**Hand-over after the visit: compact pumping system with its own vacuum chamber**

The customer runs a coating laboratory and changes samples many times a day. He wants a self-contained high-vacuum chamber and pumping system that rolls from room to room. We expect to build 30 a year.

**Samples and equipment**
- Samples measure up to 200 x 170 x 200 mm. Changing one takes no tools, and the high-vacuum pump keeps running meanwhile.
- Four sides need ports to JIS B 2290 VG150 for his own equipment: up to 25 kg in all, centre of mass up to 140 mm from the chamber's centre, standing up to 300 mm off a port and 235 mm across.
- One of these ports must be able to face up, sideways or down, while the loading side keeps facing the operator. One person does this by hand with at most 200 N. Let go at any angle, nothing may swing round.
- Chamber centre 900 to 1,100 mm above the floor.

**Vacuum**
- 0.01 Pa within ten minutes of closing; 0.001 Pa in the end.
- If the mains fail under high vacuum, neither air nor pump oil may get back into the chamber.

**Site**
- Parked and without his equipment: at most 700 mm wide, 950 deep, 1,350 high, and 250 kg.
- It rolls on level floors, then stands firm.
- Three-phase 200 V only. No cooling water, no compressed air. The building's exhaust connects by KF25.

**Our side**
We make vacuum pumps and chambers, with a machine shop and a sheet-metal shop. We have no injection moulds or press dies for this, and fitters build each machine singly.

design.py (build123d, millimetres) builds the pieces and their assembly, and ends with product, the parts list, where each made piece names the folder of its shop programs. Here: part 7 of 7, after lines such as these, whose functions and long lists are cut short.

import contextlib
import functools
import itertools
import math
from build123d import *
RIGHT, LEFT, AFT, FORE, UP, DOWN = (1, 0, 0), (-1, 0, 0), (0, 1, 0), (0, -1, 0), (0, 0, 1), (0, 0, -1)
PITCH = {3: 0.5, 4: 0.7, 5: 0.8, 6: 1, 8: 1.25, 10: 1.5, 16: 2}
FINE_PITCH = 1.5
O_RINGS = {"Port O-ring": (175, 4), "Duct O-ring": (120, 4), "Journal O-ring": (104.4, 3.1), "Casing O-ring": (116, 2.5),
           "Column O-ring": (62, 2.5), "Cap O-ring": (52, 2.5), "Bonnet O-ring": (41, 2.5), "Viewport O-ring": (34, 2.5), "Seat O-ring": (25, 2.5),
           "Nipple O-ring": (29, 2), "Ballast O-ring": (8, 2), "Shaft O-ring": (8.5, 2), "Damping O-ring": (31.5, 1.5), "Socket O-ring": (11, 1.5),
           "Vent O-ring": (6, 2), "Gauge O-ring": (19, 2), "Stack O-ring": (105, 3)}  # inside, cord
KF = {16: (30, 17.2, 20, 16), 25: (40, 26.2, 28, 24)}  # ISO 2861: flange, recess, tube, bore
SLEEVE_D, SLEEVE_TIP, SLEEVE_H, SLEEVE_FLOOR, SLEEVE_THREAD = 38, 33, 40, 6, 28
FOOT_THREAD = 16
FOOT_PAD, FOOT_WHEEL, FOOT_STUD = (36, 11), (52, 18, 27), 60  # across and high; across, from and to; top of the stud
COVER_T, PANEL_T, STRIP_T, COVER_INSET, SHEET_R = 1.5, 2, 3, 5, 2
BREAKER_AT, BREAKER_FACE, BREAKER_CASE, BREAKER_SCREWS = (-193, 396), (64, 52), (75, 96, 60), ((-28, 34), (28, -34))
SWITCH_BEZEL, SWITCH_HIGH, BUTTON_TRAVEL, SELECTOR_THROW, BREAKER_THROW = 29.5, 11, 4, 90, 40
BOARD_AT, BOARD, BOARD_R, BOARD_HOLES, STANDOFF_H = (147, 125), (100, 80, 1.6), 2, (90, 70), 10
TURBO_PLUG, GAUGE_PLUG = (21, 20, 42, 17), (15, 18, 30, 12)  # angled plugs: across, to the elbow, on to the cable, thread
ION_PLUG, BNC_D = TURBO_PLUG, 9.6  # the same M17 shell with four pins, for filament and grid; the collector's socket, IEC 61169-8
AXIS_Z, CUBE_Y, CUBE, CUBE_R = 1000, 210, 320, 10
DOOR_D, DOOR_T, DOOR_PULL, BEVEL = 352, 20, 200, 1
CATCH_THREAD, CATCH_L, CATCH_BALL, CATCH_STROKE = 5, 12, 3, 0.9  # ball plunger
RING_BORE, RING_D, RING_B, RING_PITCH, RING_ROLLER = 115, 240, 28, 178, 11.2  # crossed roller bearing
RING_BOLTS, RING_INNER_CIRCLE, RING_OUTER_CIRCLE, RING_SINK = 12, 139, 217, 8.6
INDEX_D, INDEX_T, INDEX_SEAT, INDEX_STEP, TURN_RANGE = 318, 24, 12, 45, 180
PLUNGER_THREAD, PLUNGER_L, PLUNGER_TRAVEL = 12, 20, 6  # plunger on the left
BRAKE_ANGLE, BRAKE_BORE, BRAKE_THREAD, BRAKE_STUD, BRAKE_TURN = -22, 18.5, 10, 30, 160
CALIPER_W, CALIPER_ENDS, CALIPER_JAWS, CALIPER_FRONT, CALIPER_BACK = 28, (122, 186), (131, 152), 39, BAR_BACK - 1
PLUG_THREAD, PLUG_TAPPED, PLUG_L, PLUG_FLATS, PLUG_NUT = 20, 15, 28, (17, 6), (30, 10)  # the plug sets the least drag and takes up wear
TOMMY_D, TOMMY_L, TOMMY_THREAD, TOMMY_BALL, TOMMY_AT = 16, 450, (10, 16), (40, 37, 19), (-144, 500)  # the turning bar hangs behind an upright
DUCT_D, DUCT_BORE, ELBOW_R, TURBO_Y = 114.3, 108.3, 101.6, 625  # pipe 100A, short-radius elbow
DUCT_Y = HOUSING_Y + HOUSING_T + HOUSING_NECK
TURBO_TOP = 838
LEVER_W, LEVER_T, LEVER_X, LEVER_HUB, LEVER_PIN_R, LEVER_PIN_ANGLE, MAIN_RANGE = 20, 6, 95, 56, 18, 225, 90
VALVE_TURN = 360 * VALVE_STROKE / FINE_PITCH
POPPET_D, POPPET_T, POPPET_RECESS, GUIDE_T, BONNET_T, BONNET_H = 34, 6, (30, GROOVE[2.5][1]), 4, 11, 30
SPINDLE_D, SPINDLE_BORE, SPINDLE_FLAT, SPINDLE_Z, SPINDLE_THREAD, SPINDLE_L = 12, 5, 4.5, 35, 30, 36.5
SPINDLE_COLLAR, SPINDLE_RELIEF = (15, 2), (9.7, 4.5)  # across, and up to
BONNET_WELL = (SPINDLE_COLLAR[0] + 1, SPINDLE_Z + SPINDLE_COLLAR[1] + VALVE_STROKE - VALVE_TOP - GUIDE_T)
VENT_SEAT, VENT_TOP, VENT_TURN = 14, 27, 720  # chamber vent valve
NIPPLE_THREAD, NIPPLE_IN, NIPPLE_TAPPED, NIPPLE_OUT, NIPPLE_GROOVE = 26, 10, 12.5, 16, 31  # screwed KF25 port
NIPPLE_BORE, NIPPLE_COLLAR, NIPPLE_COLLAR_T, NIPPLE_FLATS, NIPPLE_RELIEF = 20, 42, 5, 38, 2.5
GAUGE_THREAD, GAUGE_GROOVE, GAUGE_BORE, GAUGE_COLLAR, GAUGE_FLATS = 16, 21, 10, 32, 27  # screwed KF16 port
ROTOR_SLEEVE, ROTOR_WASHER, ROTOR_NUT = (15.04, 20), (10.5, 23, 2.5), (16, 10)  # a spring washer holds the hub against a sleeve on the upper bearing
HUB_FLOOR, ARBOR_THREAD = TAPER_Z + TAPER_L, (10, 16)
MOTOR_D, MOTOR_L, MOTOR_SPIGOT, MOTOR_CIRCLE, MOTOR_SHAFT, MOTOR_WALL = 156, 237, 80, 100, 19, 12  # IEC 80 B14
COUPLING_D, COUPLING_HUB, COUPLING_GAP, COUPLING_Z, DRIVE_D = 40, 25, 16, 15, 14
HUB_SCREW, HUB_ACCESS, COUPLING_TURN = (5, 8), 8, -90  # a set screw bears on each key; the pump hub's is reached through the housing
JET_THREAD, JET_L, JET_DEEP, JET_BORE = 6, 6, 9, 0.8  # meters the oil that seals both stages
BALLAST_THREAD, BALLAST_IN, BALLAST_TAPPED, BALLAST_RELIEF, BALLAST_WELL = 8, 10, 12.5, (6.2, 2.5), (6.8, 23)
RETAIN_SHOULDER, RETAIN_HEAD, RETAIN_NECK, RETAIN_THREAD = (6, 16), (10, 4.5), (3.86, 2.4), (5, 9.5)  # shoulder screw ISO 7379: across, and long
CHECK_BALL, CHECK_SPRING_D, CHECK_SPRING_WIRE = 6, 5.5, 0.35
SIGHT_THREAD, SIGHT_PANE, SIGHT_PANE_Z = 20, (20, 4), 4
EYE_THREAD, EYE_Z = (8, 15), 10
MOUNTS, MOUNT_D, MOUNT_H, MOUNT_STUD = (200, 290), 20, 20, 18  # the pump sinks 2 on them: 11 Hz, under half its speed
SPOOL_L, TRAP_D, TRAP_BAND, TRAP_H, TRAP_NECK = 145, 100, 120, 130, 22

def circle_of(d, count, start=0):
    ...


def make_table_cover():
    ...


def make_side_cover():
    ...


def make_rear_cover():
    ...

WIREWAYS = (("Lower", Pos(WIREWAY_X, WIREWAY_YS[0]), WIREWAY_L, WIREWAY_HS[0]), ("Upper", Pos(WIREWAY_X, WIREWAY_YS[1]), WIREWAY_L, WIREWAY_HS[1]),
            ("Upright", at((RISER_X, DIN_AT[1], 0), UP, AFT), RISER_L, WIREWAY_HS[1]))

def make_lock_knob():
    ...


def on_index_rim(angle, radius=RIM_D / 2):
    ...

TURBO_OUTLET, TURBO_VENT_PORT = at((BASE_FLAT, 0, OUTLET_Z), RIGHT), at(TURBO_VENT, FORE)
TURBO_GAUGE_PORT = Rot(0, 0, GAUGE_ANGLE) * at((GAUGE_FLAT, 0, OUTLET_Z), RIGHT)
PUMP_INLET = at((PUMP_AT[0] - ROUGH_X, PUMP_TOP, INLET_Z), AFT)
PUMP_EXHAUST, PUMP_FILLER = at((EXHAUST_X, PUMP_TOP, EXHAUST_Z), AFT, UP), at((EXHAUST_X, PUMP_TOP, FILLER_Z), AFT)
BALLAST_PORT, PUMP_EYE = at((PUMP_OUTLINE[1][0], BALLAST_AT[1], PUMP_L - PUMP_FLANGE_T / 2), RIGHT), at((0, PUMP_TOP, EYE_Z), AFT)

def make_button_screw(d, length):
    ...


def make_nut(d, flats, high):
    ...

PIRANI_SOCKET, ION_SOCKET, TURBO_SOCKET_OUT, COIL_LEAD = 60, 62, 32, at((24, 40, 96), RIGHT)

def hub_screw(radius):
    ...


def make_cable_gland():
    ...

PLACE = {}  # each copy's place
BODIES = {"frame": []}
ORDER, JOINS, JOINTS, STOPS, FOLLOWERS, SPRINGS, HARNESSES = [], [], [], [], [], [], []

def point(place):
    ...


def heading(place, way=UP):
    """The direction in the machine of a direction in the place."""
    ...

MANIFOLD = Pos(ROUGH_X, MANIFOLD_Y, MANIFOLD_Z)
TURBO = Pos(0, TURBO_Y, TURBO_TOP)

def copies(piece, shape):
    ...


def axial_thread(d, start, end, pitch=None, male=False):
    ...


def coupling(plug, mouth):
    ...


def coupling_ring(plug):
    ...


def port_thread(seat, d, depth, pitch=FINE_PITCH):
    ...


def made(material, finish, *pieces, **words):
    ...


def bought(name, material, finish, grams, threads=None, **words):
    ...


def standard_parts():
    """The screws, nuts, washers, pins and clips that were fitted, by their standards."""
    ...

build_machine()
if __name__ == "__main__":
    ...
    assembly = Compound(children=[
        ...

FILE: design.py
        *copies("Lock knob", make_lock_knob()),  # Lock knob
        *copies("Button screw M5x10", make_button_screw(5, 10)),  # Button screw M5x10
        *copies("Table cover", make_table_cover()),  # Table cover
        *copies("Side cover", make_side_cover()),  # Side cover
        *copies("Rear cover", make_rear_cover()),  # Rear cover
        *copies("Cable gland", make_cable_gland()),  # Cable gland
        *copies("Gland nut", make_nut(20, 26, 6)),  # Gland nut
    ])

    STEEL, INOX, ALU = "steel DC01", "stainless steel 304", "aluminium 6061-T6"
    GREY, BLACK, WHITE = "#aaa79c paint", "black plastic", "#d6d4d2 paint"
    CASTOR = "swivel castor, top plate 62 x 62, 60 x 22 nylon, 100 kg"
    MAIN_BEARING = "bolted crossed roller bearing 115 x 240 x 28, static 135 kN, sealed on both sides"
    PLUNGER = "index plunger M12x1.5, pin 6, travel 6, with rest position"
    CATCH = "ball plunger M5 x 12, slot, steel, 6 to 12 N"
    STAR_KNOB = "star knob 50, M10x30 stud, DIN 6336"
    MOTOR = "IEC induction motor 80 B14, 0.55 kW, 1400 rpm, 200 V three-phase"
    COUPLING = "jaw coupling 19, 40 x 66, bores 19 and 14, 17 N m"
    TURBO_MOTOR = "frameless brushless motor 46 x 36, 51000 rpm, 48 V 270 W, Hall sensors and thermistor, for vacuum"
    SPINDLE_BEARING = "hybrid ball bearing 15 x 32 x 9, ceramic balls, vacuum grease, 55000 rpm"
    FAN_UNIT = "axial fan 92 x 92 x 25 with brushless motor, 24 V 3 W, 87 m3/h"
    VENT = "manual vent valve KF16, screw cap"
    METER = "Pirani gauge controller with edgewise meter and set point, 48 x 96, 100 V 10 W"
    ION = "ionisation gauge controller, 100 x 96, 100 V 40 W"
    DRIVE = "turbo pump controller, quarter rack 3U, 200 V 300 W"
    BREAKER = "earth-leakage circuit breaker switch 3-pole 10 A 30 mA, panel mounting"
    BUTTON = "latching push button switch 22 mm, black cap, 1 NO, 24 V 3 A"
    SELECTOR = "selector switch 22 mm, 2 positions, bar grip, 1 NO, 24 V 3 A"
    LAMP = "panel indicator lamp 22 mm, LED, 24 V DC, white"
    SIGHT_GLASS = "oil sight glass M20 x 1.5 with sealing ring"
    GLAND = "nylon cable gland M20 x 1.5 with locknut, for a cord of 12"

    product = {
        "name": "Compact turbo-pumped cube vacuum chamber",
        "yearly": 30,
        "pieces": {
            **made("aluminium 6063-T6", "aluminium", "Post", "Lower side rail", "Upper side rail", "Cross rail", "Main upright", "Rear upright",
                   "Main tie", "Rear tie"),
            **made(ALU, "#1c1c1e anodised", "Corner plate"),
            **made(ALU, "#1c1c1e anodised", "Foot sleeve", threads=axial_thread(FOOT_THREAD, SLEEVE_H, SLEEVE_H - SLEEVE_THREAD)),
            **made(STEEL, GREY, "Table cover", "Deck cover", "Side cover", "Rear cover", "Floor tray", "Blank panel", "Rack strip"),
            **made(STEEL, "#a38f78 paint", "Instrument panel"),
            **made("galvanised steel DX51D", "zinc steel", "Gear plate", "Gear hood"),
            **made("FR4", "green", "Relay board"),
            **made(ALU, "aluminium", "Chamber body", "Front plate", "Plunger bar", "Turbo column", "Turbo cap", "Stator spacer", "Drag sleeve",
                   "Inner drag sleeve"),
            **made(ALU, "aluminium", "Brake caliper", threads=[port_thread(on_index_rim(0, CALIPER_ENDS[1]), PLUG_THREAD, PLUG_TAPPED)]),
            **made(ALU, "#4f4439 anodised", "Door"),
            **made(ALU, "#0f4552 anodised", "Valve knob"),
            **made(INOX, "stainless", "Port blank", "Lock stem", "Lock spring", "Lock knob", "Lock keeper", "Viewport retainer", "Index disc",
                   "Seal housing", "Duct tube", "Duct flange", "Duct saddle", "Hanger plate", "Duct stay", "Butterfly body", "Butterfly disc",
                   "Butterfly lever", "Valve body", "Valve poppet", "Valve guide", "Manifold", "Turbo casing", "Inlet screen",
                   "Bearing cover", "Fan bracket", "Check spring", "Disc clamp ring", "Seat retainer"),
            **made("stainless steel 17-4PH", "stainless", "Rotor sleeve", "Thrust disc"),
            **made("phosphor bronze", "bronze", "Thrust fork"),
            **made("brass C360", "brass", "Brake plug", threads=axial_thread(PLUG_THREAD, 0, PLUG_L, FINE_PITCH, True) + axial_thread(BRAKE_THREAD, 0, PLUG_L)),
            **made("steel C45", "zinc steel", "Turning bar"),
            **made("stainless steel 316L", "stainless", "Valve bellows"),
            **made("borosilicate glass 3.3", "clear", "Viewport glass"),
            **made("rubber FKM", "black rubber", "Viewport cushion"),
            **made(ALU, "aluminium", "Valve bonnet", threads=axial_thread(SPINDLE_D, BONNET_H, BONNET_WELL[1], FINE_PITCH)),
            **made("brass C360", "brass", "Valve spindle", threads=axial_thread(SPINDLE_D, SPINDLE_RELIEF[1], SPINDLE_THREAD, FINE_PITCH, True)),
            **made(INOX, "stainless", "Port nipple", threads=axial_thread(NIPPLE_THREAD, -NIPPLE_RELIEF, -NIPPLE_IN, FINE_PITCH, True)),
            **made(INOX, "stainless", "Gauge nipple", threads=axial_thread(GAUGE_THREAD, -NIPPLE_RELIEF, -NIPPLE_IN, FINE_PITCH, True)),
            **made(ALU, "aluminium", "Turbo base", threads=[port_thread(TURBO_OUTLET, NIPPLE_THREAD, NIPPLE_TAPPED),
                                                            port_thread(TURBO_GAUGE_PORT, GAUGE_THREAD, NIPPLE_TAPPED)]),
            **made("stainless steel 17-4PH", "ground steel", "Turbo shaft"),
            **made("stainless steel 17-4PH", "chrome", "Butterfly shaft"),
            **made("aluminium 7075-T6", "aluminium", "Turbo rotor"),
            **made("aluminium 5052-H32", "aluminium", "Stator half"),
            **made(ALU, "aluminium", "Pump housing", threads=[port_thread(PUMP_INLET, NIPPLE_THREAD, NIPPLE_TAPPED),
                                                              port_thread(BALLAST_PORT, BALLAST_THREAD, BALLAST_TAPPED, PITCH[BALLAST_THREAD])]),
            **made("aluminium A356", "grey paint", "Oil case", threads=[port_thread(PUMP_EXHAUST, NIPPLE_THREAD, NIPPLE_IN + 1)]),
            **made("cast iron", "cast iron", "First stator", "Second stator", "Bearing plate", "Middle plate", "End plate"),
            **made("steel C45", "ground steel", "First rotor", "Second rotor"),
            **made("phenolic laminate", "brown plastic", "First vane", "Second vane", "Inner brake pad", "Outer brake pad"),
            **made("spring steel", "steel", "Vane spring"),
            **made("brass C360", "brass", "Gas ballast screw", threads=axial_thread(BALLAST_THREAD, -BALLAST_RELIEF[1], -BALLAST_IN, male=True)),
            **made("stainless spring steel 301", "stainless", "Exhaust reed", "Preload shim"),
            **made(STEEL, "steel", "Reed stop", "Oil baffle"),
            **made("rubber NBR", "black rubber", "Case gasket"),
            **made("mild steel S235", "black paint", "Pump skid"),
            **standard_parts(),
            **{piece: {"bought": f"ORING {inside:g}x{cord:g}", "material": "rubber FKM", "finish": "black rubber"} for piece, (inside, cord) in O_RINGS.items()},
            "Disc O-ring": bought("O-ring 90 x 4, FKM", "rubber FKM", "black rubber", 7),
            "Door O-ring": bought("O-ring 280 x 4, FKM", "rubber FKM", "black rubber", 21),
            "Front plate O-ring": bought("O-ring 305 x 4, FKM", "rubber FKM", "black rubber", 23),
            **{f"Hammer nut M{d}": bought(f"hammer nut for profile 40, slot 8, M{d}, steel", "mild steel", "zinc steel", 5.4, axial_thread(d, 2.2, -5))
               for d in (4, 6)},
            "Gusset": bought("die-cast corner bracket for profile 40, 42 x 42 x 36", "aluminium A380", "aluminium", 52),
            "Levelling foot": bought("levelling foot M16 with hand wheel 52, base 36, 500 kg", "mild steel", "black paint", 210,
                                     axial_thread(FOOT_THREAD, FOOT_WHEEL[2], FOOT_STUD, male=True)),
            "Castor plate": bought(CASTOR, "zinc steel", "zinc steel", 90),
            "Castor fork": bought(CASTOR, "zinc steel", "zinc steel", 105),
            "Castor wheel": bought(CASTOR, "PA6", BLACK, 65),
            "Door handle": bought("bridge handle, holes 150 apart, 48 high, M6", "PA6-GF30", "#3a3530 plastic", 95),
            "Lever knob": bought("ball knob DIN 319 C25, M6, black", "bakelite", BLACK, 11, axial_thread(6, 0, 11)),
            "Turning bar ball": bought("ball knob DIN 319 C40, M10, black", "bakelite", BLACK, 44, axial_thread(TOMMY_THREAD[0], 0, 18)),
            **{f"Lock washer M{d}": bought(f"spring lock washer M{d}, DIN 7980, square section, stainless A2", INOX, "stainless", grams)
               for d, grams in ((3, 0.13), (4, 0.23))},
            "Disc dowel": bought("pull dowel pin DIN 7979 D, 5 x 12, with air flat, stainless", INOX, "stainless", 1.5),
            **{f"Vented screw M{d}x{length}": bought(f"vented socket cap screw M{d} x {length} for vacuum, stainless A2", INOX, "stainless", grams,
                                                     axial_thread(d, 0, -length, male=True)) for d, length, grams in ((3, 8, 0.8), (4, 14, 1.9))},
            "Lever washer": bought("large washer ISO7093 M5", INOX, "stainless", 1.5),
            "Main bearing outer": bought(MAIN_BEARING, "bearing steel", "ground steel", 3971),
            "Main bearing inner": bought(MAIN_BEARING, "bearing steel", "ground steel", 2829,
                                         [port_thread(seat * Pos(0, 0, RING_B), 8, RING_B, PITCH[8]) for seat in circle_of(RING_INNER_CIRCLE, RING_BOLTS)]),
            "Plunger body": bought(PLUNGER, "zinc steel", "zinc steel", 16, axial_thread(PLUNGER_THREAD, -1, -PLUNGER_L, FINE_PITCH, True)),
            "Plunger pin": bought(PLUNGER, "steel pin, blackened, with a pa6 knob", "black", 16),
            "Catch body": bought(CATCH, "mild steel", "blackened steel", 1.4, axial_thread(CATCH_THREAD, -CATCH_L, 0, male=True)),
            "Catch ball": bought(CATCH, "hardened steel", "hardened steel", 0.11),
            "Brake stud": bought(STAR_KNOB, "zinc steel", "zinc steel", 23.7, axial_thread(BRAKE_THREAD, 0, -BRAKE_STUD, male=True)),
            "Brake knob": bought(STAR_KNOB, "PA6-GF30", BLACK, 34.1),
            "Brake spring": bought("disc spring 18 x 9.2 x 1, 1.4 high when free, squeezed to 1175 N", "spring steel 51CrV4", "blackened steel", 1.48),
            "Duct elbow": bought("butt-weld pipe elbow 90 degrees, 100A short radius, wall 3, supplied with four branch holes", INOX, "stainless", 1280),
            **{f"KF{size} weld stub": bought(f"vacuum flange with weld stub KF{size}, 30 long", INOX, "stainless", grams) for size, grams in ((16, 39), (25, 58))},
            **{f"KF{size} {part}": bought(f"centering ring KF{size}, stainless with FKM O-ring", material, finish, grams[size]) for size in KF
               for part, material, finish, grams in (("centering ring", INOX, "stainless", {16: 2.5, 25: 7.5}),
                                                     ("seal", "rubber FKM", "black rubber", {16: 2.6, 25: 4}))},
            **{f"KF{size} {part}": bought(f"hinged clamp ring {fits} with swing bolt and wing nut", material, material, grams[size])
               for size, fits in ((16, "KF10/16"), (25, "KF20/25"))
               for part, material, grams in (("clamp half", "aluminium", {16: 23, 25: 28}), ("clamp bolt", "zinc steel", {16: 14, 25: 14}))},
            "Roughing hose": bought("vacuum bellows hose KF25, 450 long", "stainless steel 316", "stainless", 190, flexible=True),
            "Backing hose": bought("vacuum bellows hose KF25, 285 long", "stainless steel 316", "stainless", 140, flexible=True),
            "Exhaust spool": bought("vacuum pipe fitting, straight KF25, 145 long", INOX, "stainless", 215),
            "Oil mist trap": bought("oil mist trap KF25 with fibre cartridge, 300 l/min", "mild steel", "#26262a paint", 1100),
            "Pirani gauge head": bought("vacuum gauge KF16, Pirani sensor head", INOX, "stainless", 100, coupling(GAUGE_PLUG, PIRANI_SOCKET)),
            "Ion gauge head": bought("vacuum gauge KF25, hot-cathode ionisation sensor head", INOX, "stainless", 220, coupling(ION_PLUG, ION_SOCKET)),
            "Vent valve body": bought(VENT, INOX, "stainless", 65, axial_thread(8, VENT_TOP, VENT_SEAT + 4)),
            "Vent valve screw": bought(VENT, INOX, "stainless", 28, axial_thread(8, VENT_TOP + 2, VENT_SEAT + 5, male=True)),

            "Solenoid vent valve": bought("solenoid vent valve KF25, normally open, 24 V 8 W", INOX, "stainless", 650),
            "Isolation valve": bought("in-line solenoid vacuum valve KF25, 100 long, normally closed, 24 V 10 W", "aluminium", "aluminium", 700),
            "Turbo vent valve": bought("needle vent valve with elbow, flange mounting, two holes for M4", "brass CW617N", "brass", 175),
            "Turbo socket": bought("hermetic circular socket M17, 10 pins, two-hole flange", INOX, "nickel", 50, coupling(TURBO_PLUG, TURBO_SOCKET_OUT)),
            "Turbo motor stator": bought(TURBO_MOTOR, "electrical steel", "copper", 270),
            "Turbo motor rotor": bought(TURBO_MOTOR, "steel", "steel", 75),
            "Turbo bearing inner": bought(SPINDLE_BEARING, "bearing steel", "ground steel", 14),
            "Turbo bearing outer": bought(SPINDLE_BEARING, "bearing steel", "ground steel", 16),
            "Preload washer": bought("wave spring washer for bearing 32 across, 31.6 x 26.4 x 0.4, 3 high when free, 50 N at 1.6", "spring steel", "bright steel", 0.74,
                                     flexible=True),
            "Rotor washer": bought("conical spring washer DIN 6796 M10, 10.5 x 23 x 2.5, stainless", "stainless spring steel 301", "stainless", 6.5),
            "Rotor nut": bought("all-metal lock nut ISO 7042 M10, A4-80, silver-plated for vacuum", "stainless steel 316", "stainless", 11,
                                axial_thread(ARBOR_THREAD[0], 0, ROTOR_NUT[1])),
            "Screen snap ring": bought("round wire snap ring DIN 7993 B105, in a bore 105, wire 3.2, stainless", "stainless spring steel 301", "stainless", 19,
                                       flexible=True),
            "Fan frame": bought(FAN_UNIT, "PBT-GF30", BLACK, 50),
            "Fan rotor": bought(FAN_UNIT, "PBT-GF30", "dark grey plastic", 34),
            "Fan guard": bought("wire finger guard for fan 92", "mild steel", "chrome", 28),
            "Motor case": bought(MOTOR, "aluminium", "grey paint", 9020, [port_thread(seat, 6, 12, PITCH[6]) for seat in circle_of(MOTOR_CIRCLE, 4, 45)]),
            "Motor shaft": bought(MOTOR, "steel C45", "steel", 480),
            "Motor hub": bought(COUPLING, "steel", "steel", 210, [port_thread(hub_screw(COUPLING_D / 2), HUB_SCREW[0], 7.5, PITCH[HUB_SCREW[0]])]),
            "Pump hub": bought(COUPLING, "steel", "steel", 235, [port_thread(hub_screw(COUPLING_D / 2), HUB_SCREW[0], 10.5, PITCH[HUB_SCREW[0]])]),
            "Coupling spider": bought(COUPLING, "rubber PU", "red", 10),
            "Drive key": bought("parallel key DIN6885 A 5 x 5 x 20, steel C45", "steel C45", "steel", 3.7),
            "Pump lip seal": bought("rotary shaft seal 20 x 35 x 7, type A, FKM", "rubber FKM", "black rubber", 10),
            "Oil plug": bought("screw plug DIN908 M16x1.5 with sealing ring", "mild steel S235", "zinc steel", 23, axial_thread(16, -2, -12, FINE_PITCH, True)),
            "Oil sight glass": bought(SIGHT_GLASS, "brass C360", "brass", 50, axial_thread(SIGHT_THREAD, -1, -9, FINE_PITCH, True)),
            "Oil sight pane": bought(SIGHT_GLASS, "glass", "clear", 3),
            "Oil jet": bought("brass orifice screw M6 x 6, hexagon head, bore 0.8", "brass C360", "brass", 3.2, axial_thread(JET_THREAD, 0, -JET_L, male=True)),
            "Check ball": {"bought": f"BALL {CHECK_BALL}", "material": "stainless steel 420", "finish": "stainless"},
            "Shoulder screw": bought("shoulder screw 6 x 16, M5, ISO 7379, 12.9", "alloy steel 12.9", "blackened steel", 7.3,
                                     axial_thread(RETAIN_THREAD[0], -RETAIN_NECK[1], -RETAIN_THREAD[1], male=True)),
            "Eye bolt": bought("lifting eye bolt DIN580 M8, 140 kg", "mild steel", "zinc steel", 50, axial_thread(EYE_THREAD[0], 0, -13, male=True)),
            "Rubber mount": bought("rubber buffer mount 20 x 20 M6, two studs 18 mm, 40 Shore", "rubber NR", "black rubber", 22,
                                   axial_thread(6, 0, -MOUNT_STUD, male=True) + axial_thread(6, MOUNT_H, MOUNT_H + MOUNT_STUD, male=True)),
            "Pirani meter": bought(METER, "ABS", WHITE, 420),
            "Meter frame": bought(METER, "ABS", BLACK, 2),
            "Meter scale": bought(METER, "acrylic", "light grey plastic", 1),
            "Meter knob": bought(METER, "ABS", BLACK, 1),
            "Meter trimmer": bought(METER, "ABS", "grey plastic", 0.1),
            "Ion gauge controller": bought(ION, "aluminium", WHITE, 1300),
            "Ion display": bought(ION, "acrylic", "#1c3020 plastic", 2),
            "Ion range display": bought(ION, "acrylic", "#1c3020 plastic", 1),
            "Ion start key": bought(ION, "ABS", "#35a070 plastic", 1),
            "Ion key": bought(ION, "ABS", "grey plastic", 0.3),
            "Turbo controller": bought(DRIVE, "aluminium", WHITE, 2700),
            "Turbo display": bought(DRIVE, "acrylic", BLACK, 2),
            "Turbo start key": bought(DRIVE, "ABS", BLACK, 1),
            "Turbo key": bought(DRIVE, "ABS", "light grey plastic", 0.3),
            "Turbo lens": bought(DRIVE, "acrylic", "light grey plastic", 0.02),
            "Main breaker": bought(BREAKER, "PA6-GF30 V0", "#9a9c98 plastic", 560, [port_thread(Pos(*spot, -PANEL_T), 4, 8, PITCH[4]) for spot in BREAKER_SCREWS]),
            "Breaker toggle": bought(BREAKER, "PA6-GF30 V0", BLACK, 10),
            "Power lamp": bought(LAMP, "PC", "#dfe0f0 plastic", 16, axial_thread(22, -1, -14, FINE_PITCH, True)),
            "Lamp block": bought(LAMP, "PA6", "grey plastic", 22, axial_thread(22, -PANEL_T, -16, FINE_PITCH)),
            "Button barrel": bought(BUTTON, "PA6", BLACK, 12, axial_thread(22, -1, -14, FINE_PITCH, True)),
            "Button cap": bought(BUTTON, "PC", BLACK, 3),
            "Button block": bought(BUTTON, "PA6", "grey plastic", 22, axial_thread(22, -PANEL_T, -16, FINE_PITCH)),
            "Selector barrel": bought(SELECTOR, "PA6", BLACK, 12, axial_thread(22, -1, -14, FINE_PITCH, True)),
            "Selector knob": bought(SELECTOR, "PA6", BLACK, 10),
            "Selector block": bought(SELECTOR, "PA6", "grey plastic", 22, axial_thread(22, -PANEL_T, -16, FINE_PITCH)),
            "DIN rail": bought("DIN rail 35 x 7.5, 262 long", "mild steel", "zinc steel", 95),
            "Control supply": bought("rail power supply 24 V 5 A 120 W", "PA6-GF30 V0", "light grey plastic", 432),
            "Branch breaker": bought("circuit breaker 2-pole C6 400 V", "PA6-GF30 V0", "light grey plastic", 135),
            "Contactor": bought("contactor 3-pole 9 A, coil 24 V DC", "PA6-GF30 V0", "light grey plastic", 130),
            "Overload relay": bought("thermal overload relay 2.5 to 4 A, rail mounting", "PA6-GF30 V0", "dark grey plastic", 150),
            "Rail terminal": bought("rail terminal 4 mm2 32 A", "PA6-GF30 V0", "light grey plastic", 8.7),
            "Rail end stop": bought("snap-on end stop for DIN rail 35", "PA6", "grey plastic", 6),
            "Lower wiring duct": bought("slotted wiring duct 25 x 60, 260 long", "PVC", "grey plastic", 58),
            "Upper wiring duct": bought("slotted wiring duct 25 x 40, 260 long", "PVC", "grey plastic", 48),
            "Upright wiring duct": bought("slotted wiring duct 25 x 40, 170 long", "PVC", "grey plastic", 32),
            **{f"{which} duct lid": bought(f"snap-on lid for wiring duct 25, {length} long", "PVC", "grey plastic", round(0.06 * length))
               for which, _, length, _ in WIREWAYS},
            "Earth bar": bought("brass earth terminal bar, 8 ways, 4 mm2", "brass C360", "brass", 85),
            "Earth washer": bought("toothed contact washer M4, 14 across", "spring steel", "zinc steel", 1.1),
            "Tie mount": bought("self-adhesive cable tie mount 20 x 20", "PA6", BLACK, 1.3),
            "Turbo plug": bought("angled circular plug M17, 10 pins, with coupling ring", "PA6", BLACK, 22, coupling_ring(TURBO_PLUG)),
            "Gauge plug": bought("angled circular plug M12 with coupling ring", "PA6", BLACK, 9, coupling_ring(GAUGE_PLUG)),
            "Ion gauge plug": bought("angled circular plug M17, 4 pins, 630 V, with coupling ring", "PA6", BLACK, 22, coupling_ring(ION_PLUG)),
            "Board standoff": bought("brass board standoff M3 x 10, male-female", "brass C360", "brass", 2,
                                     axial_thread(3, 0, -6, male=True) + axial_thread(3, STANDOFF_H, STANDOFF_H - 7)),
            "Transformer": bought("control transformer 200 V to 100 V, 200 VA, secondary fused 2 A slow", "electrical steel", "dark grey paint", 3600),
            "Cable gland": bought(GLAND, "PA6", "light grey plastic", 13, axial_thread(20, 0, -8, FINE_PITCH, True)),
            "Gland nut": bought(GLAND, "PA6", "light grey plastic", 2, axial_thread(20, 0, 6, FINE_PITCH)),
        },
        "bodies": BODIES,
        "joins": JOINS,
        "joints": JOINTS,
        "stops": STOPS,
        "followers": FOLLOWERS,
        "springs": SPRINGS,
        "drives": [
            {"joint": "rotary pump", "by": ["Motor case-1", "Motor shaft-1"], "rated": 3.75, "peak": 8, "speed": 1400 * 6, "brake": False},
            {"joint": "turbo", "by": ["Turbo motor stator-1", "Turbo motor rotor-1"], "rated": 0.05, "peak": 0.08, "speed": 51000 * 6, "brake": False},
            {"joint": "turbo fan", "by": ["Fan frame-1", "Fan rotor-1"], "rated": 0.005, "peak": 0.01, "speed": 2800 * 6, "brake": False},
        ],
        "tools": [{"on": "Chamber body-1", "at": [0, CUBE_Y, AXIS_Z + 140], "payload_kg": 29}],
        "carries": [{"on": ["Chamber body-1"], "newtons": 285}],
        "fills": [{"in": "Oil case-1", "of": "mineral oil", "litres": 1.4}],  # to the middle of the sight glass, 9 over the reeds
        # Supplies and loads:
        #   200 V three-phase, 7 A, through the gland, the main breaker of 10 A and the terminals
        #     rotary pump motor, 550 W, 3 A: contactor and overload relay, 4 x 1.5 in a conduit
        #     turbo controller, 300 W: branch breaker, 3 x 0.75; from it the turbo's motor and sensors, one screened cable to the turbo's socket
        #   100 V from the transformer, fused at 2 A, by cords 3 x 0.75: two Pirani meters and the ion gauge controller, each with a screened cable to its head;
        #     the ion collector has a coaxial one of its own
        #   24 V, 5 A, from the control supply through the relay board: lamp, buttons, selector, contactor coil, fan 3 W, solenoid vent 8 W,
        #     isolation valve 10 W
        "harnesses": HARNESSES,
        "order": ORDER,
        "show": [
            {"move": {"vent valve": VENT_TURN, "upper lock": 90, "lower lock": 90}, "seconds": 0.4},
            {"move": {"door": DOOR_PULL}, "seconds": 0.9},
            {"move": {"door": 0, "vent valve": 0}, "seconds": 0.8},
            {"move": {"upper lock": 0, "lower lock": 0, "breaker": BREAKER_THROW, "rotary pump button": BUTTON_TRAVEL}, "seconds": 0.4},
            {"move": {"selector": SELECTOR_THROW, "backing valve": VALVE_TURN, "rotary pump": 360}, "seconds": 0.5, "steady": True},
            {"move": {"turbo button": BUTTON_TRAVEL, "rotary pump": 540}, "seconds": 0.2, "steady": True},
            {"move": {"backing valve": 0, "rotary pump": 720, "turbo": 360, "turbo fan": 180}, "seconds": 0.3, "steady": True},
            {"move": {"roughing valve": VALVE_TURN, "rotary pump": 900, "turbo": 720, "turbo fan": 360}, "seconds": 0.3, "steady": True},
            {"move": {"roughing valve": 0, "rotary pump": 1080, "turbo": 1080, "turbo fan": 540}, "seconds": 0.3, "steady": True},
            {"move": {"backing valve": VALVE_TURN, "rotary pump": 1260, "turbo": 1440, "turbo fan": 720}, "seconds": 0.3, "steady": True},
            {"move": {"main valve": MAIN_RANGE, "plunger": PLUNGER_TRAVEL, "brake": BRAKE_TURN, "gauge button": BUTTON_TRAVEL,
                      "rotary pump": 1620, "turbo": 2160, "turbo fan": 1080}, "seconds": 0.6, "steady": True},
            {"move": {"chamber turn": TURN_RANGE, "rotary pump": 2700, "turbo": 4320, "turbo fan": 2160}, "seconds": 1.8, "steady": True},
            {"move": {"plunger": 0, "brake": 0}, "seconds": 0.3},
        ],
        "spec": {
            "size": [600, 842, 1180],  # over the frame, the handles and the top port
            "grams": 200000,
            "volts": 200,
            "watts": 1200,
            "rpm": 51000,
            "mbar": 5e-6,
            "bake_c": 80,
            "hot": {"Exhaust reed-1": 80, "Exhaust reed-2": 80, "Exhaust spool-1": 50, "Chamber body-1": 25},
            "flows": [{"of": "air", "bar": 1, "in": start, "out": end, "open": {valve: wide}, "shut": {valve: 0}, "bore": clear}
                      for start, end, valve, wide, clear in (
                          ([0, DUCT_Y, AXIS_Z], [0, TURBO_Y - 30, TURBO_TOP - 20], "main valve", MAIN_RANGE, 30),
                          ([0, DUCT_Y, AXIS_Z], point(MANIFOLD), "roughing valve", VALVE_TURN, 10),
                          (point(TURBO * TURBO_OUTLET), point(MANIFOLD), "backing valve", VALVE_TURN, 10))],
            "vacuum": ["Chamber body-1", "Front plate-1", "Door-1", "Viewport glass-1", *[f"Port blank-{n}" for n in (1, 2, 3, 4)], "Index disc-1", "Seal housing-1",
                       "Duct tube-1", "Duct elbow-1", "Duct flange-1", "Butterfly body-1", "Butterfly disc-1", "Turbo casing-1",
                       "Valve body-1", "Valve body-2", "Manifold-1"],
            "mates": [["Port nipple-1", "KF25 flange"], ["Port nipple-2", "KF25 flange"], ["Port nipple-3", "KF25 flange"],
                      ["Oil mist trap-1", "KF25 flange", point(PLACE["Oil mist trap-1"] * Pos(0, 0, TRAP_H + 2 * TRAP_NECK)), UP],
                      ["KF25 weld stub-6", "KF25 flange"], ["KF16 weld stub-1", "KF16 flange"], ["KF16 weld stub-2", "KF16 flange"], ["Gauge nipple-1", "KF16 flange"],
                      *[["Chamber body-1", "JIS VG150 flange", point(PLACE[f"Port blank-{n}"]), heading(PLACE[f"Port blank-{n}"])] for n in (1, 2, 3, 4)],
                      ["Turbo casing-1", "JIS VG100 flange", point(TURBO), UP]],
        },
    }
